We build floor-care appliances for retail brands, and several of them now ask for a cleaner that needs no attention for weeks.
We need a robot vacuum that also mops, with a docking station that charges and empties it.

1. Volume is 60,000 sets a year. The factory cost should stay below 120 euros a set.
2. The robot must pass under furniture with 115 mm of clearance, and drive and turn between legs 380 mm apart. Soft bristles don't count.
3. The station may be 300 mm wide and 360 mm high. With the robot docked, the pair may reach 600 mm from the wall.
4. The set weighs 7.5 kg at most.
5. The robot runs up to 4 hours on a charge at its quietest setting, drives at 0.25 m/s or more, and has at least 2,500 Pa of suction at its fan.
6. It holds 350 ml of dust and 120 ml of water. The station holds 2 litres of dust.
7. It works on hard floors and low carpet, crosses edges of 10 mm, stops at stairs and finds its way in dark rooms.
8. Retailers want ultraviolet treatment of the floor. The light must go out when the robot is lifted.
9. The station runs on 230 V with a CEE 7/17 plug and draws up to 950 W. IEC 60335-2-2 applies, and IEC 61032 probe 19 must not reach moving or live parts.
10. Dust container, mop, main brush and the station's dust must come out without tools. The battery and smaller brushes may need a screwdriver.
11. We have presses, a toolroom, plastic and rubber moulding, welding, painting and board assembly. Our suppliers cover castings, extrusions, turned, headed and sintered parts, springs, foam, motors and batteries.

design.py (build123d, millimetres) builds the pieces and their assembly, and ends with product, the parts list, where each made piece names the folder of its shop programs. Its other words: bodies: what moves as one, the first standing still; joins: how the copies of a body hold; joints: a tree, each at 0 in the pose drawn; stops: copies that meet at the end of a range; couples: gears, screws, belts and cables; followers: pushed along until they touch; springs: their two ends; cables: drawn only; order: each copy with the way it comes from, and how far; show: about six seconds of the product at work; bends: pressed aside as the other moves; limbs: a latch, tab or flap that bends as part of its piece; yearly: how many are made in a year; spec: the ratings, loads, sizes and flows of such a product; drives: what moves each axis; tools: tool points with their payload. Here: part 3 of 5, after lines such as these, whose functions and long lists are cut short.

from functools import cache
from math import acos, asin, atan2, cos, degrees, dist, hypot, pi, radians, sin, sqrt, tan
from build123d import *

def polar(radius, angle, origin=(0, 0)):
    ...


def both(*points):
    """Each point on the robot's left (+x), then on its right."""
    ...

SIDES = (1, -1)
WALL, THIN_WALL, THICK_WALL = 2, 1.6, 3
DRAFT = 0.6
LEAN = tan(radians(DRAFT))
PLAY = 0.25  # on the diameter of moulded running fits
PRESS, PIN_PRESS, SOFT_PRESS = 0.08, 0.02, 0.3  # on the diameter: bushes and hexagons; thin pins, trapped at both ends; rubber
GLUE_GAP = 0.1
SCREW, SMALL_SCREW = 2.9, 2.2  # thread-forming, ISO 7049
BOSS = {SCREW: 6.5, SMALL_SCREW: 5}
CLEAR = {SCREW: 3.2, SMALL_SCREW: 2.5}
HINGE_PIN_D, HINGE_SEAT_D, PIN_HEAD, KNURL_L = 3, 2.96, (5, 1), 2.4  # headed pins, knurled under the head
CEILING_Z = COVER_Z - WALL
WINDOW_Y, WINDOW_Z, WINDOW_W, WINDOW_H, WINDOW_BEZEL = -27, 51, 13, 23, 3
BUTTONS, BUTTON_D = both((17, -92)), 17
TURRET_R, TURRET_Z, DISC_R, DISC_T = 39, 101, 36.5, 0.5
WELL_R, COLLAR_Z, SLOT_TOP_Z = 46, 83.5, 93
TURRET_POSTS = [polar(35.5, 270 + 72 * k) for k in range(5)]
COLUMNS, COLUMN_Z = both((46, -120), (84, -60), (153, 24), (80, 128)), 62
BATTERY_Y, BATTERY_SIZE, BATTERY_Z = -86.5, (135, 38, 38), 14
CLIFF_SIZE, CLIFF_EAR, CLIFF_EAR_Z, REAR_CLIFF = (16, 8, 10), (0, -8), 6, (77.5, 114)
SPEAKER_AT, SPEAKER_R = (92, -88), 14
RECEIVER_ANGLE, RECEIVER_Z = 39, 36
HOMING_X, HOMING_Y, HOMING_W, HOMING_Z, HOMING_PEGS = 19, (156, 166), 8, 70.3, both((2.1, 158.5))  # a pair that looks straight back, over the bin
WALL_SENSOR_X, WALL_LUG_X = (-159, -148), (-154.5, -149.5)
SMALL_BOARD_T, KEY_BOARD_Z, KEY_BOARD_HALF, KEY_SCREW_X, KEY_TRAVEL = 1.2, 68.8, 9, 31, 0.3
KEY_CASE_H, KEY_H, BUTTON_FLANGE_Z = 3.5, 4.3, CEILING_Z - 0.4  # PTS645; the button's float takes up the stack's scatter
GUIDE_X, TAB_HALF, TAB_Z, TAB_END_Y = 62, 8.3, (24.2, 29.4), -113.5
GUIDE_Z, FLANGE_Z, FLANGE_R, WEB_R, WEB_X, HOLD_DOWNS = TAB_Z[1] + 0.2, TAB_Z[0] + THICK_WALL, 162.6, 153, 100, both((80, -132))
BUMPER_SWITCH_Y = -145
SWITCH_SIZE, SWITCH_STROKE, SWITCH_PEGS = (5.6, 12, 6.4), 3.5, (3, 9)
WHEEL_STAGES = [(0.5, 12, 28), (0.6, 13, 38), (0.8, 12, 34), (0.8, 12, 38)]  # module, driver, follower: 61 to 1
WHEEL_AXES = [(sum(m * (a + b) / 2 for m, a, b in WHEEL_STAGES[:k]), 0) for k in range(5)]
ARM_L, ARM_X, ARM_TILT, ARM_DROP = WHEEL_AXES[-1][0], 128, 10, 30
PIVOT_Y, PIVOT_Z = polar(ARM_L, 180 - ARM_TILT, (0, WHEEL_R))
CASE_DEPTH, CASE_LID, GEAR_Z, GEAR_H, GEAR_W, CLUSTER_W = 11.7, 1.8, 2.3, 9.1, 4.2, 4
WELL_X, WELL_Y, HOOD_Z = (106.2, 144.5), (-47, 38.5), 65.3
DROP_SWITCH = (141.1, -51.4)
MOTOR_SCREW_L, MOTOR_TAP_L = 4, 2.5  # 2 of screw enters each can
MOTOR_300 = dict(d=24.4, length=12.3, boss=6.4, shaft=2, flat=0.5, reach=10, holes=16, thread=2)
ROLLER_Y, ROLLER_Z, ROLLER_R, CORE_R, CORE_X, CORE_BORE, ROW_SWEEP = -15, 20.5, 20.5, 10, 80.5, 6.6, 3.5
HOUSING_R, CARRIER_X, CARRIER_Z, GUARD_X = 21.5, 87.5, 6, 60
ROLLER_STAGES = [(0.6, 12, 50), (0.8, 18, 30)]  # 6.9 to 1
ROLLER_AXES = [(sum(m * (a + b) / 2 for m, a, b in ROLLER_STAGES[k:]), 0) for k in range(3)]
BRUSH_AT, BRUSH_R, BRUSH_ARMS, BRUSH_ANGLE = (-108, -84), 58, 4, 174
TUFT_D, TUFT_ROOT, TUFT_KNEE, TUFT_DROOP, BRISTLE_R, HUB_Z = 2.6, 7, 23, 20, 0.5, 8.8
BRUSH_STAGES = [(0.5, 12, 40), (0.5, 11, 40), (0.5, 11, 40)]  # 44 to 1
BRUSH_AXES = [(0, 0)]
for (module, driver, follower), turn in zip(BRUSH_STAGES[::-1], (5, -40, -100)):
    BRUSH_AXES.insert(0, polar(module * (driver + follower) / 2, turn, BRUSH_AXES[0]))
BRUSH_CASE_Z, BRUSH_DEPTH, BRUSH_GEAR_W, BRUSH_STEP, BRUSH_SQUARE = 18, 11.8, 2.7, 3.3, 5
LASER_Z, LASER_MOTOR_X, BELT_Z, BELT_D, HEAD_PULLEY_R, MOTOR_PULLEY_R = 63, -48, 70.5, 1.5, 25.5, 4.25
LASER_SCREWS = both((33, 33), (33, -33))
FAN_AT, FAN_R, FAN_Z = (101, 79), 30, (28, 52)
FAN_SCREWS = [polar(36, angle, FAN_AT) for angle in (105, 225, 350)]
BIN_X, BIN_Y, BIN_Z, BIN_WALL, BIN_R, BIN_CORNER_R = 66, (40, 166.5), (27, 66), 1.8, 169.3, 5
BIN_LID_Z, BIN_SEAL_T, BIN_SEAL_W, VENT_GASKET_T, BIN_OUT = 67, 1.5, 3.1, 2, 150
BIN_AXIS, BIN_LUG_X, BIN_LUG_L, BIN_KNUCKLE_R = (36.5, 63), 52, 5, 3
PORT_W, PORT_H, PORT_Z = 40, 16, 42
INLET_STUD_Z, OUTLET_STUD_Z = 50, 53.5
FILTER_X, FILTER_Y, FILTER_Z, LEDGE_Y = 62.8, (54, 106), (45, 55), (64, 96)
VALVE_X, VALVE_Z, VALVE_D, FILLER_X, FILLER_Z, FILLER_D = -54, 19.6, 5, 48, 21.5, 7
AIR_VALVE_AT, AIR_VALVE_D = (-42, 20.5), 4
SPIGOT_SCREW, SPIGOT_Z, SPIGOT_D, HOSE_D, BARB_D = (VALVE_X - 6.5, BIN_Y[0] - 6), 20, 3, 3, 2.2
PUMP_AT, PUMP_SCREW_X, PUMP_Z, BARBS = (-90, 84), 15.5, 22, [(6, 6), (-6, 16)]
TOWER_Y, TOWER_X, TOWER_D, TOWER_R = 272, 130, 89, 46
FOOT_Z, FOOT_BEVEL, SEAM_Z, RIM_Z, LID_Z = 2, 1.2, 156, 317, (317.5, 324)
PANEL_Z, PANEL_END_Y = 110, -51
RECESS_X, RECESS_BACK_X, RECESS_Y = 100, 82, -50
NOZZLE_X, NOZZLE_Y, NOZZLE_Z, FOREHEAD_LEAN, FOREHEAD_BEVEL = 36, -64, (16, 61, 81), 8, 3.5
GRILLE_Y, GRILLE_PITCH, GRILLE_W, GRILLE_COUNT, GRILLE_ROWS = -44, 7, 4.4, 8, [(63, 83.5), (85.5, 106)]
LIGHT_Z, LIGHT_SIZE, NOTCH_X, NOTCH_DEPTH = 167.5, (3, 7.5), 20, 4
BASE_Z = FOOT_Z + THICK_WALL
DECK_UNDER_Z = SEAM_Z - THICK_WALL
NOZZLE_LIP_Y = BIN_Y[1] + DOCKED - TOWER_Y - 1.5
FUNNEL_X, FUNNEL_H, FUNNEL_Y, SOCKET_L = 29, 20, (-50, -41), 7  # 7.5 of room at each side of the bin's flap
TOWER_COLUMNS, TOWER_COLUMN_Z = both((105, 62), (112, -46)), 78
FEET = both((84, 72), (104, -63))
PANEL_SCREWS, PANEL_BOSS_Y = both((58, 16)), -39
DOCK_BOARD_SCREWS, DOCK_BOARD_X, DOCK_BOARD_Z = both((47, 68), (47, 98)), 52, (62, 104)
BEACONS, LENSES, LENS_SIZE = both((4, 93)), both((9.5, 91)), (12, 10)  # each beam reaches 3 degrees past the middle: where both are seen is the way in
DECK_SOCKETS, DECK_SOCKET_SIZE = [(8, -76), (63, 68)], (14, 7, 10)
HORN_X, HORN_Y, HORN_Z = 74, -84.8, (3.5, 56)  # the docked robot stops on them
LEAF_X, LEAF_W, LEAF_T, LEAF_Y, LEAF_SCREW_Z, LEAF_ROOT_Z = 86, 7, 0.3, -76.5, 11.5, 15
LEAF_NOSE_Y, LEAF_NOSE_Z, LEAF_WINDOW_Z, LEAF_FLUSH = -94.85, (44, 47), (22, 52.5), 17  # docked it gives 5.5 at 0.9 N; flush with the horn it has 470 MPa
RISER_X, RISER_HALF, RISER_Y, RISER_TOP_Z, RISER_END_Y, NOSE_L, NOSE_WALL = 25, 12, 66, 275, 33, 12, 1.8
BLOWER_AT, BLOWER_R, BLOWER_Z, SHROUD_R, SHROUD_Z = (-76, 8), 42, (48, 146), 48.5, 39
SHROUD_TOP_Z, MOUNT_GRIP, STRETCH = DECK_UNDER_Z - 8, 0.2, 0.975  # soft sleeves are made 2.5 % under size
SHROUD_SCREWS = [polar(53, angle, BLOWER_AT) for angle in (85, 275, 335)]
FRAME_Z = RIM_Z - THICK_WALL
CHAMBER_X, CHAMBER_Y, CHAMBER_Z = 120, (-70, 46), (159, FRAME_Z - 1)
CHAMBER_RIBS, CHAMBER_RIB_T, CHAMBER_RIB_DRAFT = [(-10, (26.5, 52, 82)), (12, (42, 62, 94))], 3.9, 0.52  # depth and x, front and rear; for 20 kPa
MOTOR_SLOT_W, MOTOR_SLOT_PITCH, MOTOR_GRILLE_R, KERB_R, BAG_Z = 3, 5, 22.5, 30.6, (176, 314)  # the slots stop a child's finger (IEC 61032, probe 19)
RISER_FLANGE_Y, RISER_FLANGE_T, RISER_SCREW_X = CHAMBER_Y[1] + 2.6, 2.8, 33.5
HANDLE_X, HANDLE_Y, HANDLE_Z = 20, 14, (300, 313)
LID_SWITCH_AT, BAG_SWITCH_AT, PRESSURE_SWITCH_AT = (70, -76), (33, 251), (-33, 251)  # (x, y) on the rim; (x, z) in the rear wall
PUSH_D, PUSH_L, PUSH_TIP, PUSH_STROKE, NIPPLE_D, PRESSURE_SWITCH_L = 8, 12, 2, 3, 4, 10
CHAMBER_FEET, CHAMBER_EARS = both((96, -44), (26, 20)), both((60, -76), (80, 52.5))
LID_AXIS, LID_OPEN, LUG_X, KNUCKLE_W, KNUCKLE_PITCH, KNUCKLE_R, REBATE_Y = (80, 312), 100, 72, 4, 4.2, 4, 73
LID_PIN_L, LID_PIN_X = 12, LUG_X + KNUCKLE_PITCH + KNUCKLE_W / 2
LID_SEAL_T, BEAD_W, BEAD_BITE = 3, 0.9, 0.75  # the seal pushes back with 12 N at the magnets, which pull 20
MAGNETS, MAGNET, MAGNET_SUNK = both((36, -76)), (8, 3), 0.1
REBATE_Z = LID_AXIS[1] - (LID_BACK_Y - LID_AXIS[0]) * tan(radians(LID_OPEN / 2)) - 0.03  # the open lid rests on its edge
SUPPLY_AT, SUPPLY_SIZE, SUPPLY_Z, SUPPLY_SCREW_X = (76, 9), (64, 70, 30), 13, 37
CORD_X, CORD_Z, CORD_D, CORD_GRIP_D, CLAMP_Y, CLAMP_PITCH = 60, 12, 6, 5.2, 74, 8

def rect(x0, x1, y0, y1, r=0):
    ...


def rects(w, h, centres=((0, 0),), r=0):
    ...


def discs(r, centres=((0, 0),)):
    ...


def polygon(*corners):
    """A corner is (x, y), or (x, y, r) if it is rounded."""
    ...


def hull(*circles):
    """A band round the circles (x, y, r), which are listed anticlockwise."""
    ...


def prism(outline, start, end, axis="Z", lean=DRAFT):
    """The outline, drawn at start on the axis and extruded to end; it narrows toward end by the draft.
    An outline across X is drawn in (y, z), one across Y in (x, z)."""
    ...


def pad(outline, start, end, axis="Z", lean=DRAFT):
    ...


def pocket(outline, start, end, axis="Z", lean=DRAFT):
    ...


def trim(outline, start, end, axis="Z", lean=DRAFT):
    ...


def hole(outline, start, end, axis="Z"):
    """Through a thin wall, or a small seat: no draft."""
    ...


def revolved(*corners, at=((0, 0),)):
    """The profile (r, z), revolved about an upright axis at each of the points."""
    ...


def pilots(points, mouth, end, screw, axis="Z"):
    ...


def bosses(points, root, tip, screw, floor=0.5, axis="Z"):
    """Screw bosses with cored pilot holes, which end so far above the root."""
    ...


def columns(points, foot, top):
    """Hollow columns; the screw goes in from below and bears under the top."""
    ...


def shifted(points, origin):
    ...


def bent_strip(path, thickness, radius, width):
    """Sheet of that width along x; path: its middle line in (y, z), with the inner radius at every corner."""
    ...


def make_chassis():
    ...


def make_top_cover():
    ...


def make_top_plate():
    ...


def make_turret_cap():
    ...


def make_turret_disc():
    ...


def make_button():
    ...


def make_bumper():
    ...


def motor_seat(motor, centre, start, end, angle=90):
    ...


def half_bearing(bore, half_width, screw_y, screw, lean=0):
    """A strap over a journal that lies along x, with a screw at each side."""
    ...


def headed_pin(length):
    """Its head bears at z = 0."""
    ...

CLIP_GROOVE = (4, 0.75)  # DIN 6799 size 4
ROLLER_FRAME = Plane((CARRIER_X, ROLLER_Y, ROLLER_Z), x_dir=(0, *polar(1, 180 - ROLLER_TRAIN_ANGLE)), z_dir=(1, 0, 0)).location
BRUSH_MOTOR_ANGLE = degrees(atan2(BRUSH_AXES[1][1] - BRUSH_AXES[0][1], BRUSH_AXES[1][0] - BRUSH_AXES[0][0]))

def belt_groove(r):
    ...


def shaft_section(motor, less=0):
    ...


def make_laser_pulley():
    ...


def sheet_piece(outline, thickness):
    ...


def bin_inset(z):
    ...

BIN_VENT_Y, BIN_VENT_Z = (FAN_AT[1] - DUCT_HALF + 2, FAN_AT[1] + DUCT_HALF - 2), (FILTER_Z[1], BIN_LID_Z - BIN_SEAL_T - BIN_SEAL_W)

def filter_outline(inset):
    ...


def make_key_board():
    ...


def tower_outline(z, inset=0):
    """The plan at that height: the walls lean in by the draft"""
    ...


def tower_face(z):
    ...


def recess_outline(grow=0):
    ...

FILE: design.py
def make_tower_base():
    outline = tower_outline(FOOT_Z, THICK_WALL + 0.9) - recess_outline(THICK_WALL + 0.4)
    kerb = (tower_outline(FOOT_Z, THICK_WALL + 0.9) - tower_outline(FOOT_Z, THICK_WALL + 2.9)) & rect(-140, 140, PANEL_END_Y - 20, 100)
    clamp = [(CORD_X + way * CLAMP_PITCH, CLAMP_Y) for way in (1, -1)]
    with BuildPart() as base:
        pad(outline, FOOT_Z, BASE_Z, lean=0)
        pad(kerb, BASE_Z, BASE_Z + 3)
        columns(TOWER_COLUMNS, FOOT_Z, TOWER_COLUMN_Z)
        hole(discs(5.3, FEET), FOOT_Z, FOOT_Z + 1)
        # Uprights for the panel's screws, cradle for the riser
        for x, z in PANEL_SCREWS:
            pad(rect(x - 8, x + 8, PANEL_BOSS_Y, PANEL_BOSS_Y + THICK_WALL) + rects(1.8, 10, [(x - 7.1, PANEL_BOSS_Y + 5), (x + 7.1, PANEL_BOSS_Y + 5)]), BASE_Z, z + 6)
            pocket(rects(CLEAR[SCREW], 8, [(x, PANEL_BOSS_Y)]), z - CLEAR[SCREW] / 2, z + 7, lean=-DRAFT)
        pad(rect(-RISER_X - 2.4, RISER_X + 2.4, 29, 31.4), BASE_Z, PORT_Z)
        pocket(rect(-RISER_X - 0.1, RISER_X + 0.1, 25, 35), PORT_Z - RISER_HALF, PORT_Z + 1, lean=-DRAFT)
        pad(rects(1.8, 14, both((RISER_X + 1.4, 30.2))), BASE_Z, PORT_Z - RISER_HALF - 2)
        # Posts for the supply, and the seat of the cord clamp
        bosses(shifted(both((SUPPLY_SCREW_X, 0)), SUPPLY_AT), BASE_Z, SUPPLY_Z, SCREW, floor=-1)
        pad(rects(2 * CLAMP_PITCH, 2.4, [(CORD_X, CLAMP_Y)]), BASE_Z, CORD_Z)
        bosses(clamp, BASE_Z, CORD_Z, SCREW, floor=-1)
        hole(discs(CORD_GRIP_D / 2, [(CORD_X, CORD_Z)]), CLAMP_Y - 3, CLAMP_Y + 3, "Y")
        # Floor ribs
        pad(rects(1.8, 104, [(x, 22) for x in (-90, -66, -42, -14, 14)]) + rects(140, 1.8, [(-45, y) for y in (-16, 12, 46)]), BASE_Z, BASE_Z + 6)
    return base.part


def make_cord_clamp():
    return half_bearing(CORD_GRIP_D / 2, 3.6, CLAMP_PITCH, SCREW)


def grille_slots():
    return Sketch() + [rect(GRILLE_Y + k * GRILLE_PITCH, GRILLE_Y + k * GRILLE_PITCH + GRILLE_W, low, high, 0.6) for k in range(GRILLE_COUNT) for low, high in GRILLE_ROWS]


RISER_HOLE = (-RISER_SCREW_X - 5, RISER_SCREW_X + 5, RISER_END_Y - 3, RISER_Y + RISER_HALF + 1)


def panel_opening():
    return prism(polygon((-110, 0), (PANEL_END_Y + 1.5, 0), (PANEL_END_Y + 0.3, PANEL_Z + 0.2, 3), (-110, PANEL_Z + 0.2)), -150, 150, "X", 0)


def cord_notch():
    return prism(rects(CORD_D + 2.2, 12, [(CORD_X, TOWER_D)]), FOOT_Z, CORD_Z + CORD_D / 2 + 1)


def make_lower_shell():
    with BuildPart() as shell:
        pad(tower_outline(FOOT_Z), FOOT_Z, SEAM_Z)
        chamfer(shell.faces().sort_by(Axis.Z)[-1].edges(), 0.6)
        chamfer(shell.faces().sort_by(Axis.Z)[0].edges(), FOOT_BEVEL)
        pocket(tower_outline(FOOT_Z, THICK_WALL), FOOT_Z, DECK_UNDER_Z)
        # Opening for the recess panel; exhaust grille, repeated on the far side
        add(panel_opening(), mode=Mode.SUBTRACT)
        for side in SIDES:
            hole(grille_slots(), side * (TOWER_X - 6), side * TOWER_X, "X")
        # Deck: lip for the upper shell, passages, ribs and bosses
        pad(tower_outline(SEAM_Z, THICK_WALL + 0.2) - tower_outline(SEAM_Z, THICK_WALL + 1.8), SEAM_Z, SEAM_Z + 3, lean=0)
        hole(discs(21, [BLOWER_AT]) + rect(*RISER_HOLE, 3) + rects(*[size - PRESS for size in DECK_SOCKET_SIZE[:2]], DECK_SOCKETS), DECK_UNDER_Z, SEAM_Z)
        bosses(SHROUD_SCREWS, DECK_UNDER_Z, SHROUD_TOP_Z, SCREW, floor=-0.5)
        pad(rects(1.8, 160, [(x, 0) for x in (48, 80)]) + rects(132, 1.8, [(48, y) for y in (-58, -24, 6)]), DECK_UNDER_Z, DECK_UNDER_Z - 9)
        pad(discs(BOSS[SCREW] / 2, CHAMBER_FEET), DECK_UNDER_Z, DECK_UNDER_Z - 7)
        pilots(CHAMBER_FEET, SEAM_Z, DECK_UNDER_Z - 5.5, SCREW)
        pad(discs(4.9, TOWER_COLUMNS), TOWER_COLUMN_Z + 13, DECK_UNDER_Z, lean=-DRAFT)
        pad(discs(BOSS[SCREW] / 2, TOWER_COLUMNS), TOWER_COLUMN_Z, TOWER_COLUMN_Z + 13, lean=-DRAFT)
        pocket(discs(3.1, TOWER_COLUMNS), TOWER_COLUMN_Z + 15, SEAM_Z, lean=-DRAFT)
        pilots(TOWER_COLUMNS, TOWER_COLUMN_Z, TOWER_COLUMN_Z + 13, SCREW)
        add(cord_notch(), mode=Mode.SUBTRACT)
    return shell.part

def nozzle_block(inset):
    """The block in the middle of the recess, with its sloping, bevelled forehead."""
    low, knee, top = NOZZLE_Z
    side = polygon((RECESS_Y + 3, low - 1 + inset), (NOZZLE_Y + inset, low + inset), (NOZZLE_Y + inset, knee - inset / 5), (NOZZLE_Y + FOREHEAD_LEAN + inset, top - inset, 3.8 - inset),
                   (RECESS_Y + 3, top + 2 - inset))
    plan = polygon((-NOZZLE_X + inset, NOZZLE_Y - 1 + inset), (NOZZLE_X - inset, NOZZLE_Y - 1 + inset), (NOZZLE_X + 6 - inset, RECESS_Y + 3), (-NOZZLE_X - 6 + inset, RECESS_Y + 3))
    flat = NOZZLE_X - FOREHEAD_BEVEL - 0.4 * inset
    bevels = prism(polygon((-flat + 5, inset - 5), (flat - 5, inset - 5), (flat + 50, inset + 50), (-flat - 50, inset + 50)), -10, 40, lean=0) + prism(rects(200, 100), -80, -10, lean=0)
    forehead = Pos(0, NOZZLE_Y, knee) * Rot(-degrees(atan2(FOREHEAD_LEAN, top - knee)), 0, 0)
    return prism(side, -50, 50, "X", 0) & prism(plan, 0, 100, lean=0) & (forehead * bevels)


def horns(inset):
    """The two housings of the charging contacts"""
    return prism(rects(24 - 2 * inset, HORN_Z[1] - HORN_Z[0] - 2 * inset, both((HORN_X + 12, sum(HORN_Z) / 2)), 4 - inset), HORN_Y + inset, RECESS_Y + 3, "Y", -DRAFT)


def riser_section(grow, z=PORT_Z):
    return rects(2 * (RISER_X + grow), 2 * (RISER_HALF + grow), [(0, z)], 3 + grow)


TONGUE_Y, TONGUE_X, TONGUE_Z = tower_face(PANEL_Z) + THICK_WALL + 0.2, 70, PANEL_Z + 4


def port_rim(grow):
    return rects(2 * (FUNNEL_X + 2.2 + grow), 26.4 + 2 * grow, [(0, PORT_Z + 2)], 4 + grow)


def funnel_plan(mouth, throat, knee, neck):
    edge = [(mouth, NOZZLE_Y - 1), (mouth - 0.2, knee), (throat, neck), (throat - 0.12, neck + SOCKET_L + 3)]
    return prism(polygon(*edge, *[(-x, y) for x, y in edge[::-1]]), 0, PANEL_Z, lean=0)


def recess_room():
    return prism(recess_outline(), -20, PANEL_Z, lean=0) & prism(rect(-140, 140, -20, PANEL_Z - 2.1), -TOWER_D, 0, "Y")


def panel_rear_cut():
    """All that lies behind the ends of the panel's two wings."""
    ends = polygon((PANEL_END_Y + 1.3, -20), (100, -20), (100, PANEL_Z + 1), (PANEL_END_Y - 4.6, PANEL_Z + 1), (PANEL_END_Y - 0.1, PANEL_Z - 2.4))
    return prism(ends, -150, 150, "X", 0)


def make_recess_panel():
    wall, back = THICK_WALL, RECESS_Y + THICK_WALL
    with BuildPart() as panel:
        # The front of the tower's skin, a little set in, round the recess
        pad(tower_outline(FOOT_Z, 0.5), FOOT_Z, PANEL_Z)
        chamfer(panel.faces().sort_by(Axis.Z)[0].edges(), FOOT_BEVEL)
        add(prism(tower_outline(FOOT_Z, 0.5 + wall), FOOT_Z, PANEL_Z) - prism(recess_outline(wall), 0, PANEL_Z, lean=0), mode=Mode.SUBTRACT)
        add(panel_rear_cut() - prism(rect(-RECESS_X, RECESS_X, -TOWER_D, back), 0, PANEL_Z + 1, lean=0), mode=Mode.SUBTRACT)
        trim(rect(-140, 140, FOOT_Z, PANEL_Z), -TOWER_D, 0, "Y")
        add(recess_room(), mode=Mode.SUBTRACT)
        # Nozzle block and contact horns, hollow from behind
        add((nozzle_block(0) + horns(0)) & prism(recess_outline(wall), 0, PANEL_Z, lean=0))
        add(nozzle_block(wall) + horns(wall), mode=Mode.SUBTRACT)
        # Rim for the seal; a funnel, in which the bin's flap opens, leads to the riser's socket
        knee, neck = FUNNEL_Y
        pad(port_rim(0) - port_rim(-1.2), NOZZLE_Y, NOZZLE_Y - 3, "Y", 0)
        add(prism(rects(2 * FUNNEL_X + 5, 2 * RISER_HALF + 3.6, [(0, PORT_Z)], 4), NOZZLE_Y + wall, neck + SOCKET_L, "Y") & funnel_plan(FUNNEL_X + 2.2, RISER_X + 1.6, knee + 0.7, neck - 2))
        add(prism(rects(2 * FUNNEL_X, FUNNEL_H, [(0, PORT_Z)], 2), NOZZLE_Y, neck, "Y") & funnel_plan(FUNNEL_X + 0.1, RISER_X - 2.5, knee, neck), mode=Mode.SUBTRACT)
        pocket(riser_section(0), neck, neck + SOCKET_L + 1, "Y", -DRAFT)
        # Windows, bosses and guides of the contacts
        hole(rects(LEAF_W + 2, LEAF_WINDOW_Z[1] - LEAF_WINDOW_Z[0], both((LEAF_X, sum(LEAF_WINDOW_Z) / 2)), 1), HORN_Y, HORN_Y + wall, "Y")
        bosses(both((LEAF_X, LEAF_SCREW_Z)), HORN_Y + wall, LEAF_Y, SMALL_SCREW, floor=-1.5, axis="Y")
        pad(rects(1.4, 6, both(*[(LEAF_X + way * (LEAF_W / 2 + 0.8), LEAF_SCREW_Z - 2.5) for way in (1, -1)])), HORN_Y + wall, LEAF_Y + 1, "Y")
        # Beacon windows, and the wall that parts their two diodes
        hole(rects(*LENS_SIZE, LENSES, 1), RECESS_Y, back, "Y")
        pad(rects(1.8, LENS_SIZE[1] + 3, [(0, BEACONS[0][1])]), back, PANEL_BOSS_Y - 0.3, "Y")
        bosses(DOCK_BOARD_SCREWS, back, PANEL_BOSS_Y, SMALL_SCREW, axis="Y")
        bosses(PANEL_SCREWS, back, PANEL_BOSS_Y, SCREW, floor=0, axis="Y")
        pad(rect(-TONGUE_X, TONGUE_X, PANEL_Z - 1, TONGUE_Z), TONGUE_Y, TONGUE_Y + WALL, "Y", 0)
    return panel.part


def make_nozzle_seal():
    """A sleeve on the port's rim; its thin lip spreads on the docked robot's bin."""
    root = NOZZLE_LIP_Y + 2.6
    with BuildPart() as seal:
        pad(port_rim(1.1), NOZZLE_Y, root, "Y", 0)
        pad(port_rim(1.1), root, NOZZLE_LIP_Y, "Y", -25)
        hole(port_rim(-0.25), NOZZLE_Y, root, "Y")
        pocket(port_rim(0.2), root, NOZZLE_LIP_Y, "Y", -25)
    return seal.part


LEAF_PATH = [(LEAF_Y + LEAF_T / 2, LEAF_SCREW_Z - 4.7), (LEAF_Y + LEAF_T / 2, LEAF_ROOT_Z), *[(LEAF_NOSE_Y, z) for z in LEAF_NOSE_Z], (HORN_Y + 2, LEAF_NOSE_Z[1] + 2)]
LEAF_BEND_R = 0.8


def make_dock_contact():
    with BuildPart() as leaf:
        add(bent_strip(LEAF_PATH, LEAF_T, LEAF_BEND_R, LEAF_W))
        hole(discs(CLEAR[SMALL_SCREW] / 2, [(0, LEAF_SCREW_Z)]), LEAF_Y - 1, LEAF_Y + 1, "Y")
    return leaf.part


def make_beacon_lens():
    w, h = LENS_SIZE
    with BuildPart() as lens:
        pad(rects(w - GLUE_GAP, h - GLUE_GAP, r=1), 0, THICK_WALL)
        pad(rects(w + 2.4, h + 2.4, r=1), 0, -1.2, lean=0)
        pocket(rects(w - 2.6, h - 2.6, r=0.5), -1.2, THICK_WALL - THIN_WALL)
    return lens.part


def riser_outline(inset, past=0):
    """The riser seen from the side: back from the nozzle, up the rear wall, and forward into the bag."""
    h, start, end = RISER_HALF - inset, FUNNEL_Y[1] - past, RISER_END_Y - past
    return polygon((start, PORT_Z - h), (RISER_Y + h, PORT_Z - h, 26 + h), (RISER_Y + h, RISER_TOP_Z + h, 15 + h), (end, RISER_TOP_Z + h),
                   (end, RISER_TOP_Z - h), (RISER_Y - h, RISER_TOP_Z - h, 15 - h), (RISER_Y - h, PORT_Z + h, 26 - h), (start, PORT_Z + h))


def riser_bore():
    """The nose is thinner, so that its barbs give."""
    nose = rect(RISER_END_Y - 2, RISER_END_Y + NOSE_L, RISER_TOP_Z - RISER_HALF + NOSE_WALL, RISER_TOP_Z + RISER_HALF - NOSE_WALL)
    return prism(riser_outline(THICK_WALL, 2), 0, RISER_X - THICK_WALL, "X") + prism(nose, 0, RISER_X - NOSE_WALL, "X")


def riser_half():
    with BuildPart() as half:
        pad(riser_outline(0), 0, RISER_X, "X")
        fillet([e for e in half.faces().sort_by(Axis.X)[-1].edges() if e.length > 2 * RISER_HALF or e.center().Y > RISER_END_Y + 1], 3.2)
        # The flange, with an open slot for the screw that holds it to the chamber
        pad(rect(RISER_FLANGE_Y, RISER_FLANGE_Y + RISER_FLANGE_T, RISER_TOP_Z - RISER_HALF - 5, RISER_TOP_Z + RISER_HALF + 5), 0, RISER_SCREW_X + 3.5, "X")
        r = CLEAR[SMALL_SCREW] / 2
        hole(hull((RISER_SCREW_X, RISER_TOP_Z, r), (RISER_SCREW_X + 5, RISER_TOP_Z, r + 0.06)), RISER_FLANGE_Y, RISER_FLANGE_Y + RISER_FLANGE_T, "Y")
        for way in (1, -1):  # barbs for the bag's collar, ramped at 25 degrees both ways
            barb = [(0.2, -1), (0.2, -0.2), (1.5, 0.4), (2.2, 0.4), (3.5, -0.2), (3.5, -1)]
            pad(polygon(*[(RISER_END_Y + y, RISER_TOP_Z + way * (RISER_HALF + z)) for y, z in barb]), 0, 8, "X")
        add(riser_bore(), mode=Mode.SUBTRACT)
    return half.part


def make_left_riser():
    with BuildPart() as half:
        add(riser_half())
        pad(riser_outline(1.55, -NOSE_L - 1.2) - riser_outline(THICK_WALL, 2), 0, -1.5, "X", 0)  # the lip of the welded step joint
    return half.part


def make_right_riser():
    with BuildPart() as half:
        add(mirror(riser_half(), Plane.YZ, mode=Mode.PRIVATE))
        hole(riser_outline(1.5, -NOSE_L - 1), 0, -1.6, "X")
    return half.part


def make_riser_gasket():
    return sheet_piece(riser_section(5, 0) - riser_section(0.1, 0), 4)


def make_motor_shroud():
    top, floor = SHROUD_TOP_Z, SHROUD_Z + THICK_WALL
    with BuildPart() as shroud:
        pad(discs(SHROUD_R), top, SHROUD_Z)
        ears = shifted(SHROUD_SCREWS, (-BLOWER_AT[0], -BLOWER_AT[1]))
        pad(Sketch() + [hull((0, 0, 4), (*ear, 4)) for ear in ears], top, top - THICK_WALL, lean=0)
        pocket(discs(SHROUD_R - THICK_WALL), top, floor)
        pad(discs(18) - discs(16), floor, floor + 12)
        hole(Sketch() + [Rot(0, 0, 30 * k) * rect(23, 40, -3.5, 3.5, 3) for k in range(12)], SHROUD_Z, floor)
        hole(discs(CLEAR[SCREW] / 2, ears), top - THICK_WALL, top)
    return shroud.part


def make_upper_mount():  # seals the fan's inlet to the deck
    top, shoulder, bore, outside = DECK_UNDER_Z + 0.8, BLOWER_Z[1], BLOWER_R * STRETCH, SHROUD_R - THICK_WALL + MOUNT_GRIP
    with BuildPart() as mount:
        add(revolved((bore, shoulder - 9), (outside, shoulder - 9), (outside, shoulder + 3), (24.5, shoulder + 3), (23.2, top), (21.4, top), (21.3, shoulder), (bore, shoulder)))
    return mount.part


def make_lower_mount():
    floor, bore, outside = SHROUD_Z + THICK_WALL, 12 * STRETCH, 16 + MOUNT_GRIP
    with BuildPart() as mount:
        add(revolved((5, floor), (outside, floor), (outside, floor + 14), (bore, floor + 14), (bore, BLOWER_Z[0]), (5, BLOWER_Z[0])))
    return mount.part


def make_silencer():
    return sheet_piece(discs(SHROUD_R - 4.5) - discs(18 * STRETCH) - rect(30, SHROUD_R, -6, 6), 10)


def make_deck_gasket():
    return sheet_piece(discs(29) - discs(23), 4)


def make_motor_filter():
    return sheet_piece(discs(29.8), 6)


def chamber_outline(inset):
    x, (front, back) = CHAMBER_X - inset, CHAMBER_Y
    return polygon((-x, front + inset, 34 - inset), (x, front + inset, 34 - inset), (x, back - inset, 20 - inset), (-x, back - inset, 20 - inset))


def chamber_inlet():
    return riser_section(0.7, RISER_TOP_Z)


def rear_wall(z):
    """The outside of the chamber's rear wall."""
    return CHAMBER_Y[1] - (CHAMBER_Z[1] - z) * LEAN


def switch_holes():
    return discs((PUSH_D - PRESS) / 2, [BAG_SWITCH_AT]) + discs((NIPPLE_D - PRESS) / 2, [PRESSURE_SWITCH_AT])


RISER_SCREWS, RISER_SEAT = both((RISER_SCREW_X, RISER_TOP_Z)), (RISER_SCREW_X - BOSS[SMALL_SCREW] / 2) * LEAN
BAG_SWITCH_Y = rear_wall(BAG_SWITCH_AT[1] - PUSH_D / 2) - THICK_WALL


def motor_slots(r, centre=(0, 0)):
    slots = rects(MOTOR_SLOT_W, 2 * r, [(MOTOR_SLOT_PITCH * k, 0) for k in range(-4, 5)])
    return Pos(centre) * ((slots & discs(r)) - rects(2 * r, WALL))


def make_bag_chamber():
    low, top = CHAMBER_Z
    floor = low + THICK_WALL
    with BuildPart() as tub:
        pad(chamber_outline(0), top, low)
        for wall, (depth, ribs) in zip(CHAMBER_Y, CHAMBER_RIBS):
            pad(rects(CHAMBER_RIB_T, abs(depth) + 4, both(*[(x, wall + depth / 2 - 2 * depth / abs(depth)) for x in ribs])), top, low, lean=CHAMBER_RIB_DRAFT)
        x, y = LID_SWITCH_AT
        pad(Sketch() + [hull((x, y, 5.6), (x, y * 0.8, 5.6))] + [hull((x, y, 3.6), (x, y * 0.8, 3.6)) for x, y in CHAMBER_EARS], top, top - WALL, lean=0)
        pad(discs(BOSS[SCREW] / 2, CHAMBER_EARS), top, top - 10)
        pad(discs(BOSS[SCREW] / 2, CHAMBER_EARS), top, FRAME_Z, lean=0)  # they set the gasket's squeeze
        pad(discs(BOSS[SCREW] / 2 + 0.3, CHAMBER_FEET), low, SEAM_Z, lean=0)
        pocket(chamber_outline(THICK_WALL), top, floor)
        pilots(CHAMBER_EARS, FRAME_Z, top - 8.5, SCREW)
        hole(discs(CLEAR[SCREW] / 2, CHAMBER_FEET), SEAM_Z, floor)
        # Grille over the motor, a kerb for its filter, and ribs that keep the bag off the floor
        hole(motor_slots(MOTOR_GRILLE_R, BLOWER_AT), low, floor)
        pad(discs(KERB_R, [BLOWER_AT]) - discs(KERB_R - THIN_WALL, [BLOWER_AT]), floor, floor + 6)
        pad(rects(1.6, 80, [(x, -14) for x in (-20, 10, 45, 80)]), floor, BAG_Z[0])
        # Inlet, bosses for the riser's flange, seats of the switches
        bosses(RISER_SCREWS, rear_wall(RISER_TOP_Z) - 1, RISER_FLANGE_Y + RISER_SEAT, SMALL_SCREW, floor=-0.7, axis="Y")
        hole(chamber_inlet() + switch_holes(), CHAMBER_Y[1] - 5, CHAMBER_Y[1], "Y")
        hole(discs((PUSH_D - PRESS) / 2, [LID_SWITCH_AT]), top - WALL, top)
    return tub.part


def make_filter_cage():
    """Stands round the kerb and keeps the bag off the motor's filter; the air comes in under its rim."""
    top, r = BAG_Z[0], KERB_R + 2
    with BuildPart() as cage:
        pad(discs(r) - motor_slots(KERB_R - 4), top - WALL, top, lean=0)
        legs = (discs(r) - discs(KERB_R + 0.1)) & (Sketch() + [Rot(0, 0, 60 * k) * rect(KERB_R - 2, r + 1, -3, 3) for k in range(6)])
        pad(legs, top - WALL, CHAMBER_Z[0] + THICK_WALL)
    return cage.part


def make_chamber_gasket():
    return sheet_piece(chamber_outline(-0.2) - chamber_outline(THICK_WALL + 0.2), 1.5)


def handle_room():
    return prism(rect(-HANDLE_X, HANDLE_X, HANDLE_Z[0] - 1, HANDLE_Z[1] + 1), RISER_END_Y + 5, HANDLE_Y, "Y")


def make_bag_collar():
    face, back, (shelf, top) = RISER_END_Y + 3, RISER_END_Y + 5, HANDLE_Z
    with BuildPart() as collar:
        pad(rect(-42, 42, RISER_TOP_Z - 32, shelf + WALL, 6), face, back, "Y", 0)
        pad(riser_section(THIN_WALL, RISER_TOP_Z), back, RISER_END_Y + 9.3, "Y")
        pocket(riser_section(0.05, RISER_TOP_Z), face, RISER_END_Y + 10, "Y", -DRAFT)
        pad(discs(2.2, [BAG_SWITCH_AT]), back, BAG_SWITCH_Y - PUSH_TIP, "Y", 0)  # presses the bag switch
        # The handle reaches forward over the bag, and leaves 23 behind its lip for the fingers
        handle = polygon((face + 0.5, shelf - 0.3), (face + 0.5, shelf + WALL), (HANDLE_Y + WALL, shelf + WALL + 0.25), (HANDLE_Y + WALL, top), (HANDLE_Y, top), (HANDLE_Y, shelf))
        add(prism(handle, -HANDLE_X, HANDLE_X, "X", 0) & handle_room())
    return collar.part


def opening_outline(grow):
    return chamber_outline(7 - grow)


def light_slot():
    return rects(*LIGHT_SIZE, [(0, LIGHT_Z)], 0.5)


def magnet_seats(face, way):
    """Cups for the lid's magnets, open at that face."""
    floor = face + way * (MAGNET[1] + MAGNET_SUNK)
    pad(discs(MAGNET[0] / 2 + 1.5, MAGNETS), floor + way * 1.4, face, lean=way * DRAFT)
    pocket(discs((MAGNET[0] + GLUE_GAP) / 2, MAGNETS), floor, face, lean=-DRAFT)


def make_upper_shell():
    wall, foot, face = THICK_WALL, SEAM_Z, tower_face(RIM_Z)
    with BuildPart() as shell:
        pad(tower_outline(foot), foot, RIM_Z)
        chamfer(shell.faces().sort_by(Axis.Z)[-1].edges(), 0.5)
        backing = prism(rect(-140, 140, REBATE_Y - wall, 100), RIM_Z, REBATE_Z - wall) + prism(rect(-NOTCH_X - wall, NOTCH_X + wall, -100, face + 9), RIM_Z, RIM_Z - NOTCH_DEPTH - wall)
        add(prism(tower_outline(foot, wall), foot, RIM_Z - wall) - backing, mode=Mode.SUBTRACT)
        # Finger notch and status light
        hole(polygon((-NOTCH_X - 1, RIM_Z + 1), (4 - NOTCH_X, RIM_Z - NOTCH_DEPTH, 3), (NOTCH_X - 4, RIM_Z - NOTCH_DEPTH, 3), (NOTCH_X + 1, RIM_Z + 1)), -100, face + 6.5, "Y")
        hole(light_slot(), -100, -80, "Y")
        # Top frame and the rebate with the lid's lugs
        pad(opening_outline(4 + BEAD_W / 2) - opening_outline(4 - BEAD_W / 2), RIM_Z, LID_Z[1] - wall - LID_SEAL_T + BEAD_BITE, lean=0)  # presses into the lid's seal
        pad(chamber_outline(wall + 0.25) - chamber_outline(wall + 2.45), FRAME_Z, FRAME_Z - 8)  # holds the chamber's rim out against the suction
        magnet_seats(RIM_Z, -1)
        hole(opening_outline(0) + discs(CLEAR[SCREW] / 2, CHAMBER_EARS) + discs(2.5, [LID_SWITCH_AT]), RIM_Z - wall, RIM_Z)
        pocket(rect(-140, 140, REBATE_Y, 100), RIM_Z, REBATE_Z)
        y, z = LID_AXIS
        lug = polygon((REBATE_Y - 1, REBATE_Z - 1), (y + KNUCKLE_R + 0.1, REBATE_Z - 1), (y + KNUCKLE_R - 0.05, z + KNUCKLE_R, KNUCKLE_R - 0.1), (REBATE_Y - 1, z + KNUCKLE_R))
        add(prism(lug, -100, 100, "X", 0) & prism(rects(KNUCKLE_W, 40, both((LUG_X, y))), REBATE_Z - 1, RIM_Z))
        hole(discs((HINGE_PIN_D + PLAY) / 2, [LID_AXIS]), -100, 100, "X")
    return shell.part


def make_light_guide():
    inner = THICK_WALL
    with BuildPart() as guide:
        pad(rects(LIGHT_SIZE[0] - 0.1, LIGHT_SIZE[1] - 0.1, r=0.5), 0, -inner, lean=0)
        pad(rects(9, 11, r=1.5), -inner, -inner - 1.2, lean=0)  # flange and lamp socket
        pad(discs(2.9), -inner - 1.2, -inner - 5)
        hole(discs(1.55), -inner - 5, -inner - 0.6)
    return guide.part


def make_lid():
    (low, top), (y, z) = LID_Z, LID_AXIS
    under = top - THICK_WALL
    with BuildPart() as lid:
        pad(tower_outline(low), low, top)
        chamfer(lid.faces().sort_by(Axis.Z)[-1].edges(), 0.8)
        pocket(tower_outline(low, THICK_WALL), low, under)
        # Ribs against the suction, magnet cups on which it rests, and a knuckle at each side of each lug
        pad(rects(1.6, 84, [(25 * k, -12) for k in range(-4, 5)]) + rects(200, 1.6, [(0, -12)]), under, under - 6)
        magnet_seats(RIM_Z, 1)
        pad(discs(1.7, [LID_SWITCH_AT]), under, CHAMBER_Z[1] + PUSH_TIP)  # presses the lid switch
        knuckle = polygon((y - KNUCKLE_R - 0.2, top - 1), (y - KNUCKLE_R, z - KNUCKLE_R, KNUCKLE_R - 0.1), (y + KNUCKLE_R, z - KNUCKLE_R, KNUCKLE_R - 0.1), (y + KNUCKLE_R + 0.2, top - 1))
        add(prism(knuckle, -100, 100, "X", 0) & prism(rects(KNUCKLE_W, 40, both((LUG_X - KNUCKLE_PITCH, y), (LUG_X + KNUCKLE_PITCH, y))), top - 1, z - KNUCKLE_R - 1))
        hole(discs(HINGE_SEAT_D / 2, [LID_AXIS]), -100, 100, "X")
    return lid.part


def make_lid_pin():
    return headed_pin(LID_PIN_L)


def make_lid_seal():
    return sheet_piece(opening_outline(7) - opening_outline(1), LID_SEAL_T)


# ================================================================ Bought parts
@cache
def make_screw(d, length, tapping=True):
    head, high = (1.9 * d, 0.83 * d) if tapping else {2: (4, 1.6), 2.5: (5, 2.1), 3: (5.6, 2.4)}[d]
    tip = [(0.1 * d, -length), (d / 2, 0.8 * d - length)] if tapping else [(0.38 * d, -length), (d / 2, 0.12 * d - length)]
    with BuildPart() as screw:
        add(revolved((0, -length), *tip, (d / 2, 0), (head / 2, 0), (head / 2, 0.55 * high), (0.32 * head, high), (0, high)))
        hole(rects(0.5 * head, 0.12 * head) + rects(0.12 * head, 0.5 * head), 0.45 * high, high)
    return screw.part


@cache
def make_dowel(d, length):
    with BuildPart() as pin:
        pad(discs(d / 2), 0, length, lean=0)
        chamfer(pin.edges().filter_by(GeomType.CIRCLE), d / 10)
    return pin.part


def make_magnet():
    with BuildPart() as magnet:
        pad(discs(MAGNET[0] / 2), 0, MAGNET[1], lean=0)
        chamfer(magnet.edges().filter_by(GeomType.CIRCLE), 0.2)
    return magnet.part


def make_clip():
    return sheet_piece(discs(4.5) - discs(CLIP_GROOVE[0] / 2) - polygon((1, -1.65), (5, -1.9), (5, 1.9), (1, 1.65)), 0.7)


def motor_case(motor, encoder=False):
    """Its face lies at z = 0, the shaft points to +z."""
    r, back = motor["d"] / 2, -motor["length"]
    with BuildPart() as case:
        add(revolved((0, 1.5), (motor["boss"] / 2, 1.5), (motor["boss"] / 2, 0), (r, 0, 0.8), (r, back, 0.5), (0, back)))
        hole(discs(motor["thread"] / 2, [(0, way * motor["holes"] / 2) for way in (1, -1)]), -MOTOR_TAP_L, 0)
        if encoder:
            pad(discs(r - 0.7), back, back - 1.6, lean=0)
            pad(rects(3, 12, [(-8.6, 0)]), back - 1.6, back - 6, lean=0)
        else:
            pad(rects(0.6, 2.4, both((r - 4, 0))), back, back - 3, lean=0)
        hole(discs(motor["shaft"] / 2 + 0.05), back - 2, 1.5)
    return case.part


def motor_shaft(motor, encoder=False):
    back = -motor["length"]
    with BuildPart() as shaft:
        pad(discs(motor["shaft"] / 2), back - 2 * encoder, motor["reach"], lean=0)
        if "knurl" in motor:
            pad(discs(motor["knurl"] / 2), motor["reach"] - 5, motor["reach"], lean=0)
        if "flat" in motor:
            hole(discs(motor["shaft"]) - shaft_section(motor), motor["reach"] - 6, motor["reach"])
        if encoder:
            pad(discs(6.5), back - 2, back - 4.5, lean=0)  # magnet disc
    return shaft.part


def motor_threads(motor):
    pitch = {2: 0.4, 2.5: 0.45, 3: 0.5}[motor["thread"]]
    return [{"male": False, "d": motor["thread"], "pitch": pitch, "from": [0, way * motor["holes"] / 2, 0], "to": [0, way * motor["holes"] / 2, -MOTOR_TAP_L]} for way in (1, -1)]


def make_switch():
    """A detector switch on two pegs; its plunger points to -y."""
    w, length, h = SWITCH_SIZE
    with BuildPart() as case:
        pad(rect(-w / 2, w / 2, 0, length), 0, h, lean=0)
        hole(discs(1, [(0, along) for along in SWITCH_PEGS]), 0, 3.1)
        hole(discs(1.15, [(0, h - 1.7)]), 0, 7, "Y")
    return case.part


def make_plunger():
    with BuildPart() as plunger:
        pad(discs(1.1, [(0, SWITCH_SIZE[2] - 1.7)]), -SWITCH_STROKE, 7 - SWITCH_STROKE, "Y", 0)
    return plunger.part


def make_key_switch():
    with BuildPart() as case:
        pad(rects(6, 6), 0, KEY_CASE_H, lean=0)
        hole(discs(1.8), 1.5 - KEY_TRAVEL, KEY_CASE_H)
    return case.part


def make_key_plunger():
    with BuildPart() as plunger:
        pad(discs(1.75), 1.5, KEY_H, lean=0)
    return plunger.part


def make_push_switch():
    """Its flange bears at z = 0, its plunger points to +z."""
    r = PUSH_D / 2
    with BuildPart() as case:
        add(revolved((0, -PUSH_L), (r, -PUSH_L), (r, 0), (r + 1, 0), (r + 1, 1), (1.55, 1), (1.55, -6.5), (0, -6.5)))
    return case.part


def make_push_plunger():
    with BuildPart() as plunger:
        pad(discs(1.5), -5.5, PUSH_TIP, lean=0)
    return plunger.part


def make_pressure_switch():
    """Its face lies at z = 0, its nipple points to +z."""
    with BuildPart() as case:
        add(revolved((0, -PRESSURE_SWITCH_L), (6, -PRESSURE_SWITCH_L, 1), (6, 0), (NIPPLE_D / 2, 0), (NIPPLE_D / 2, 4.5), (0.8, 4.5), (0.8, -2), (0, -2)))
    return case.part


def make_deck_socket():
    """Its flange bears at z = 0; it takes a plug from each side."""
    w, d, h = DECK_SOCKET_SIZE
    with BuildPart() as socket:
        pad(rects(w, d), -h, 0, lean=0)
        pad(rects(w + 2, d + 2), 0, 1, lean=0)
    return socket.part


def make_laser_base():
    with BuildPart() as base:
        pad(hull((LASER_MOTOR_X, 0, 14), (0, 0, 34)) + [hull((0, 0, 4), (*ear, 4)) for ear in LASER_SCREWS], LASER_Z, LASER_Z + WALL, lean=0)
        pad(discs(22), LASER_Z, LASER_Z - 5, lean=0)
        pad(discs(10), LASER_Z + WALL, BELT_Z + 4, lean=0)
        pad(rects(10, 6, [(0, -24)]), LASER_Z, LASER_Z - 4, lean=0)  # socket
        hole(discs(CLEAR[SCREW] / 2, LASER_SCREWS), LASER_Z, LASER_Z + WALL)
        motor_seat(MOTOR_300, (LASER_MOTOR_X, 0), LASER_Z, LASER_Z + WALL)
    return base.part


def make_laser_head():
    eye = (COLLAR_Z + SLOT_TOP_Z) / 2
    with BuildPart() as head:
        add(revolved((10.05, LASER_Z + WALL + 0.2), (HEAD_PULLEY_R + 1.2, LASER_Z + WALL + 0.2), (HEAD_PULLEY_R + 1.2, BELT_Z + 3), (29.5, BELT_Z + 4), (29.5, TURRET_Z - 4.5, 2),
                     (0, TURRET_Z - 4.5), (0, BELT_Z + 4.1), (10.05, BELT_Z + 4.1)))
        add(belt_groove(HEAD_PULLEY_R), mode=Mode.SUBTRACT)
        hole(discs(3, [(-13, eye)]) + discs(4, [(12, eye)]), -30, -22, "Y")  # emitter and receiver
    return head.part


def make_laser_belt():
    with BuildPart() as belt:
        path = Pos(0, 0, BELT_Z) * hull((LASER_MOTOR_X, 0, MOTOR_PULLEY_R), (0, 0, HEAD_PULLEY_R)).wire()
        sweep(Plane(path @ 0, z_dir=path % 0) * discs(BELT_D / 2), path)
    return belt.part


def make_fan_case():
    low, top = FAN_Z
    ears = shifted(FAN_SCREWS, (-FAN_AT[0], -FAN_AT[1]))
    with BuildPart() as case:
        pad(discs(FAN_R) + rect(0, 47, -FAN_R, -14), low, top - WALL, lean=0)
        pad(discs(FAN_R) + [hull((0, 0, 4), (*ear, 4)) for ear in ears], top - WALL, top, lean=0)
        pad(discs(17), low, low - 8, lean=0)
        hole(discs(FAN_R - 1.5) + rect(0, 47, 1.5 - FAN_R, -15.5), low + 1.5, top - 3.5)
        hole(discs(15) + discs(CLEAR[SCREW] / 2, ears), top - 3.5, top)
        hole(discs(1.55), low - 6, low + 1.5)
    return case.part


def impeller(r, low, high, shaft, foot, blades):
    with BuildPart() as wheel:
        pad(discs(r), low, low + 1.2, lean=0)
        pad(Sketch() + [Rot(0, 0, 360 / blades * k) * polygon((0.35 * r, 0), (0.85 * r, 0.45 * r), (0.85 * r - 0.8, 0.45 * r + 0.8), (0.35 * r - 0.8, 0.8)) for k in range(blades)],
            low + 1.2, high, lean=0)
        pad(discs(shaft / 2), foot, (low + high) / 2, lean=0)
    return wheel.part


def make_fan_impeller():
    return impeller(24, FAN_Z[0] + 1.8, FAN_Z[1] - 4.5, 3, FAN_Z[0] - 5.9, 9)


def make_blower_case():
    low, top = BLOWER_Z
    with BuildPart() as case:
        add(revolved((0, low), (12, low, 1), (12, low + 10), (30, low + 14, 3), (31, top - 36), (BLOWER_R, top - 32, 2), (BLOWER_R, top), (18, top), (18, top - 1.5),
                     (BLOWER_R - 1.5, top - 1.5), (BLOWER_R - 1.5, top - 20), (4.05, top - 20), (4.05, low + 4), (0, low + 4)))
        pad(rect(-39, 39, -6, 6), low + 18, low + 28, lean=0)  # brush holders
        hole(discs(4.05), low + 17, low + 29)
        hole(discs(2.5, [polar(36, 45 * k) for k in range(8)]), top - 37, top - 19)
    return case.part


def make_blower_rotor():
    return impeller(38, BLOWER_Z[1] - 19.7, BLOWER_Z[1] - 3, 8, BLOWER_Z[0] + 4.1, 9)


def make_battery():
    w, d, h = BATTERY_SIZE
    with BuildPart() as pack:
        pad(rect(-d / 2, d / 2, 0, h, 9), -w / 2, w / 2, "X", 0)
    return pack.part


def make_cliff_sensor():
    with BuildPart() as sensor:
        pad(rects(*CLIFF_SIZE[:2]), 0, CLIFF_SIZE[2], lean=0)
        pad(hull((0, 0, 2.6), (*CLIFF_EAR, 2.6)) - discs(CLEAR[SMALL_SCREW] / 2, [CLIFF_EAR]), CLIFF_EAR_Z, CLIFF_EAR_Z + THIN_WALL, lean=0)
        hole(discs(1.8, both((3, 0))), 0, 3)
    return sensor.part


def make_wall_sensor():
    with BuildPart() as sensor:
        pad(rect(*WALL_SENSOR_X, -6, 6, 1), WINDOW_Z - 13, WINDOW_Z + 11, lean=0)
        pocket(rect(*WALL_LUG_X, PRESS / 2 - 1, 1 - PRESS / 2), PIVOT_Z, WINDOW_Z - 14, lean=-DRAFT)
        hole(discs(2.2, [(0, WINDOW_Z - 1), (0, WINDOW_Z + 6)]), WALL_SENSOR_X[0], WALL_SENSOR_X[0] + 2, "X")
    return sensor.part


def make_receiver():
    with BuildPart() as sensor:
        pad(rect(-4, 4, 156.5, 169.3, 1), RECEIVER_Z - 5, RECEIVER_Z + 5, lean=0)
        pocket(rect(PRESS / 2 - 1.1, 1.1 - PRESS / 2, 158, 165), RECEIVER_Z + 2, RECEIVER_Z - 6, lean=-DRAFT)
    return sensor.part


def make_homing_receiver():
    """It looks to +y from the bottom of a hood."""
    with BuildPart() as sensor:
        pad(rect(-HOMING_W / 2, HOMING_W / 2, *HOMING_Y), HOMING_Z, CEILING_Z, lean=0)
        hole(discs(1, HOMING_PEGS), CEILING_Z - 3.1, CEILING_Z)
        hole(rect(1 - HOMING_W / 2, HOMING_W / 2 - 1, HOMING_Z + 0.8, CEILING_Z - 0.8), HOMING_Y[1] - 3, HOMING_Y[1], "Y")
    return sensor.part


def make_speaker():
    with BuildPart() as speaker:
        add(revolved((0, 1.5), (SPEAKER_R - 2, 0), (SPEAKER_R, 0), (SPEAKER_R, 2.5), (8, 4), (8, 7), (0, 7)))
    return speaker.part


def make_pump():
    """Its head and hose barbs point to -y."""
    with BuildPart() as pump:
        pad(rects(2 * PUMP_SCREW_X + 7, 10, r=3), 0, THIN_WALL, lean=0)
        pad(rect(-11, 11, 0, 22, 5), -24, -4, "Y", 0)
        pad(discs(10, [(0, 11)]), -4, 24, "Y", 0)
        pad(discs(BARB_D / 2, BARBS), -24, -29, "Y", 0)
        hole(discs(CLEAR[SMALL_SCREW] / 2, both((PUMP_SCREW_X, 0))), 0, THIN_WALL)
    return pump.part


def make_spigot():
    with BuildPart() as spigot:
        screw, foot = (SPIGOT_SCREW[0] - VALVE_X, SPIGOT_SCREW[1] - BIN_Y[0]), SPIGOT_Z - VALVE_Z
        pad(rects(4.9, 4.9), -8.6, -0.4, "Y", 0)
        pad(hull((*screw, 2.6), (-2.4, screw[1], 2.6)), foot, foot + THIN_WALL, lean=0)
        pad(discs(SPIGOT_D / 2), -1, 6, "Y", 0)
        pad(discs(BARB_D / 2), -13, -8, "Y", 0)
        hole(discs(0.6), -13, 6, "Y")
        hole(discs(CLEAR[SMALL_SCREW] / 2, [screw]), foot, foot + THIN_WALL)
    return spigot.part


def make_tank_valve():
    """A grommet whose slit the spigot opens."""
    r, bore = (VALVE_D + SOFT_PRESS) / 2, (SPIGOT_D - SOFT_PRESS) / 2
    with BuildPart() as valve:
        add(revolved((bore, 0.5), (r + 0.8, 0.5), (r + 0.8, 0), (r, 0), (r, -BIN_WALL - 0.2), (r + 0.25, -BIN_WALL - 0.3), (r - 0.5, -4.5), (bore, -4.5)))
    return valve.part


def make_air_valve():
    """A duckbill that lets air in as the pump draws, and no water out."""
    r = (AIR_VALVE_D + SOFT_PRESS) / 2
    with BuildPart() as valve:
        add(revolved((0.8, 0.5), (r + 0.7, 0.5), (r + 0.7, 0), (r, 0), (r, -BIN_WALL - 0.2), (r + 0.25, -BIN_WALL - 0.3), (0.6, -6), (0, -6), (0, -5), (0.8, -2)))
    return valve.part


def make_filter():
    with BuildPart() as pack:
        pad(filter_outline(BIN_WALL - PRESS / 2), FILTER_Z[0], FILTER_Z[1])
        hole(rects(2, 38, [(4 * k, sum(FILTER_Y) / 2) for k in range(-13, 14)]), FILTER_Z[0] + 2, FILTER_Z[1])  # pleats
    return pack.part

def bag_tuck(grow):
    """The bag's top is tucked in under the collar's handle."""
    margin = 4 + grow
    return prism(rect(-HANDLE_X - margin, HANDLE_X + margin, HANDLE_Y - margin, CHAMBER_Y[1], margin), HANDLE_Z[0] - 1 - grow, BAG_Z[1], lean=0)


def make_bag():
    x, front, back, low, top = CHAMBER_X - 8, CHAMBER_Y[0] + 18, RISER_END_Y + 3, *BAG_Z
    with BuildPart() as bag:
        pad(rect(-x, x, front, back, 22), low, top, lean=0)
        fillet(bag.edges().filter_by(Plane.XY), 12)
        room = prism(rect(0.8 - x, x - 0.8, front + 0.8, back - 0.8, 21.2), low + 0.8, top - 0.8, lean=0).solid()
        add(room.fillet(11.2, room.edges().filter_by(Plane.XY)) - bag_tuck(0.8), mode=Mode.SUBTRACT)
        add(bag_tuck(0), mode=Mode.SUBTRACT)
        hole(riser_section(1, RISER_TOP_Z), back - 6, back, "Y")
    return bag.part


def make_supply():
    w, d, h = SUPPLY_SIZE
    with BuildPart() as supply:
        pad(rects(w, d, r=3), 0, h, lean=0)
        pad(rects(2 * SUPPLY_SCREW_X + 8, 12, r=3), 0, THIN_WALL, lean=0)
        hole(discs(CLEAR[SCREW] / 2, both((SUPPLY_SCREW_X, 0))), 0, THIN_WALL)
    return supply.part


def make_cord_sleeve():
    with BuildPart() as sleeve:
        pad(discs(CORD_D / 2 + 0.95) - discs(CORD_D / 2), TOWER_D - 3.2, TOWER_D + 12, "Y", 0)
        pad(discs(CORD_D / 2 + 3) - discs(CORD_D / 2), TOWER_D, TOWER_D + 2, "Y", 0)
        pad(discs(CORD_D / 2 + 1.4) - discs(CORD_D / 2), TOWER_D - 5, TOWER_D - 2.8, "Y", 0)
    return sleeve.part


def make_mains_plug():  # CEE 7/17
    with BuildPart() as plug:
        pad(discs(18, [(0, 18)]), 16, 34, "Y", 0)
        pad(rect(-13, 13, 8, 28, 6), 16, 0, "Y", 12)
        pad(discs(2.4, both((9.5, 18))), 34, 53, "Y", 0)
    return plug.part


def make_foot():
    with BuildPart() as foot:
        add(revolved((0, 0), (5, 0), (4.2, -3), (0, -3)))
    return foot.part


def make_lamp():
    with BuildPart() as lamp:
        add(revolved((0, 0), (1.9, 0), (1.9, 1), (1.5, 1), (1.5, 5.16, 1.4), (0, 5.16)))
        pad(rects(3, 0.5), 0, -4, lean=0)
    return lamp.part


# ================================================================ Where things stand
FLIP, TO_X, TO_FRONT, TO_BACK = Rot(180, 0, 0), Rot(0, 90, 0), Rot(90, 0, 0), Rot(-90, 0, 0)
HERE, TOWER, BRUSH = Location(), Pos(0, TOWER_Y), Pos(*BRUSH_AT, BRUSH_CASE_Z)
ARMS = [Plane((side * ARM_X, PIVOT_Y, PIVOT_Z), x_dir=(0, *polar(1, -ARM_TILT)), z_dir=(side, 0, 0)).location for side in SIDES]


def meshed(stages, axes, last=0):
    """Each shaft of a train, turned so that its teeth stand in the gaps of the next."""
    angles = [last]
    for (_, driver, follower), here, there in reversed(list(zip(stages, axes, axes[1:]))):
        way = degrees(atan2(here[1] - there[1], here[0] - there[0]))
        angles.insert(0, way + 180 + 180 / driver - (angles[0] - way) * follower / driver)
    return [Pos(axis) * Rot(0, 0, angle) for axis, angle in zip(axes, angles)]


def up(z):
    return Pos(0, 0, z)


def motor_screws(motor, z):
    return [Pos(0, way * motor["holes"] / 2, z) for way in (1, -1)]


WHEEL_SHAFTS, ROLLER_SHAFTS = meshed(WHEEL_STAGES, WHEEL_AXES), meshed(ROLLER_STAGES, ROLLER_AXES)
BRUSH_SHAFTS = meshed(BRUSH_STAGES, BRUSH_AXES, BRUSH_ANGLE)
ROLLER = ROLLER_FRAME * up(-CARRIER_X) * Rot(0, -90, 0)
IDLE_END = ROLLER_FRAME * up(-CARRIER_X - CORE_X) * FLIP
BRUSH_HUB = Pos(*BRUSH_AT, HUB_Z) * Rot(0, 0, BRUSH_ANGLE)
BRUSH_MOTOR = BRUSH * Pos(*BRUSH_AXES[0], BRUSH_DEPTH + WALL) * Rot(0, 0, BRUSH_MOTOR_ANGLE) * FLIP
ROLLER_MOTOR, LASER_MOTOR = ROLLER_FRAME * Pos(ROLLER_AXES[0]), Pos(LASER_MOTOR_X, 0, LASER_Z)
DROP_SWITCHES = [Pos(x, y, HOOD_Z) for x, y in both(DROP_SWITCH)]
BUMPER_SWITCHES = [Pos(side * GUIDE_X, BUMPER_SWITCH_Y, GUIDE_Z + WALL) for side in SIDES]
KEYS = [Pos(x, y, KEY_BOARD_Z + SMALL_BOARD_T) for x, y in BUTTONS]
LIGHT = TOWER * Pos(0, tower_face(LIGHT_Z), LIGHT_Z) * Rot(90 - DRAFT, 0, 0)
BLOWER = TOWER * Pos(BLOWER_AT)
INLET = (0, BIN_Y[0] + BIN_WALL + bin_inset(INLET_STUD_Z), INLET_STUD_Z)
OUTLET = (0, BIN_Y[1] - bin_inset(OUTLET_STUD_Z), OUTLET_STUD_Z)
FILLER, VALVE, AIR_VALVE = [Pos(x, BIN_Y[0] + bin_inset(z), z) * Rot(90 + DRAFT, 0, 0) for x, z in ((FILLER_X, FILLER_Z), (VALVE_X, VALVE_Z), AIR_VALVE_AT)]
VENT_GASKET = Pos(FILTER_X - (BIN_LID_Z - BIN_VENT_Z[0]) * LEAN, FAN_AT[1], BIN_VENT_Z[0]) * Rot(0, DRAFT, 0) * Plane.YZ.location
BIN_PINS = [Pos(side * (LID_PIN_X - LUG_X + BIN_LUG_X), *BIN_AXIS) * Rot(0, 90 * side, 0) for side in SIDES]
LID_SWITCH, BAG_SWITCH = TOWER * Pos(*LID_SWITCH_AT, CHAMBER_Z[1]), TOWER * Pos(BAG_SWITCH_AT[0], BAG_SWITCH_Y, BAG_SWITCH_AT[1]) * TO_FRONT
PRESSURE_SWITCH_Y = rear_wall(PRESSURE_SWITCH_AT[1] + 6)
PLUG_AT = (CORD_X + 50, TOWER_Y + TOWER_D + 75, 0)


def copies(places, piece):
    return [place * piece for place in places]


def screws(points, z, d, length, turn=HERE, frame=HERE):
    return copies([frame * Pos(x, y, z) * turn for x, y in points], make_screw(d, length))


def rear_screws(points, y, d, length):
    """Driven toward the tower's front; the points are (x, z)."""
    return copies([TOWER * Pos(x, y, z) * TO_BACK for x, z in points], make_screw(d, length))


if __name__ == "__main__":
    lid_top, gear_top = CASE_DEPTH + CASE_LID, GEAR_Z + GEAR_H
    assembly = Compound(children=[
        HERE * make_chassis(),  # Chassis-1
        HERE * make_top_cover(),  # Top cover-1
        *screws(COLUMNS, COLUMN_Z - THICK_WALL, SCREW, 13, FLIP),  # Cover screw
        HERE * make_top_plate(),  # Top plate-1
        HERE * make_turret_cap(),  # Turret cap-1
        up(TURRET_Z - DISC_T) * make_turret_disc(),  # Turret disc-1
        *screws(TURRET_POSTS, COLLAR_Z - WALL, SMALL_SCREW, 9.5, FLIP),  # Turret screw
        *copies(map(Pos, BUTTONS), make_button()),  # Button
        Pos(0, BUTTONS[0][1], KEY_BOARD_Z) * make_key_board(),  # Key board-1
        *copies(KEYS, make_key_switch()),  # Key switch
        *copies(KEYS, make_key_plunger()),  # Key plunger
        *screws(both((KEY_SCREW_X, BUTTONS[0][1])), KEY_BOARD_Z, SMALL_SCREW, 6.5, FLIP),  # Key board screw
        HERE * make_laser_base(),  # Laser base-1
        HERE * make_laser_head(),  # Laser head-1
        LASER_MOTOR * motor_case(MOTOR_300),  # Laser motor-1
        LASER_MOTOR * motor_shaft(MOTOR_300),  # Laser motor shaft-1
        *copies([LASER_MOTOR * place for place in motor_screws(MOTOR_300, WALL)], make_screw(2, MOTOR_SCREW_L, False)),  # Laser motor screw
        Pos(LASER_MOTOR_X, 0) * make_laser_pulley(),  # Laser pulley-1
        HERE * make_laser_belt(),  # Laser belt-1
        *screws(LASER_SCREWS, LASER_Z, SCREW, 9.5, FLIP),  # Laser screw
        HERE * make_bumper(),  # Bumper-1
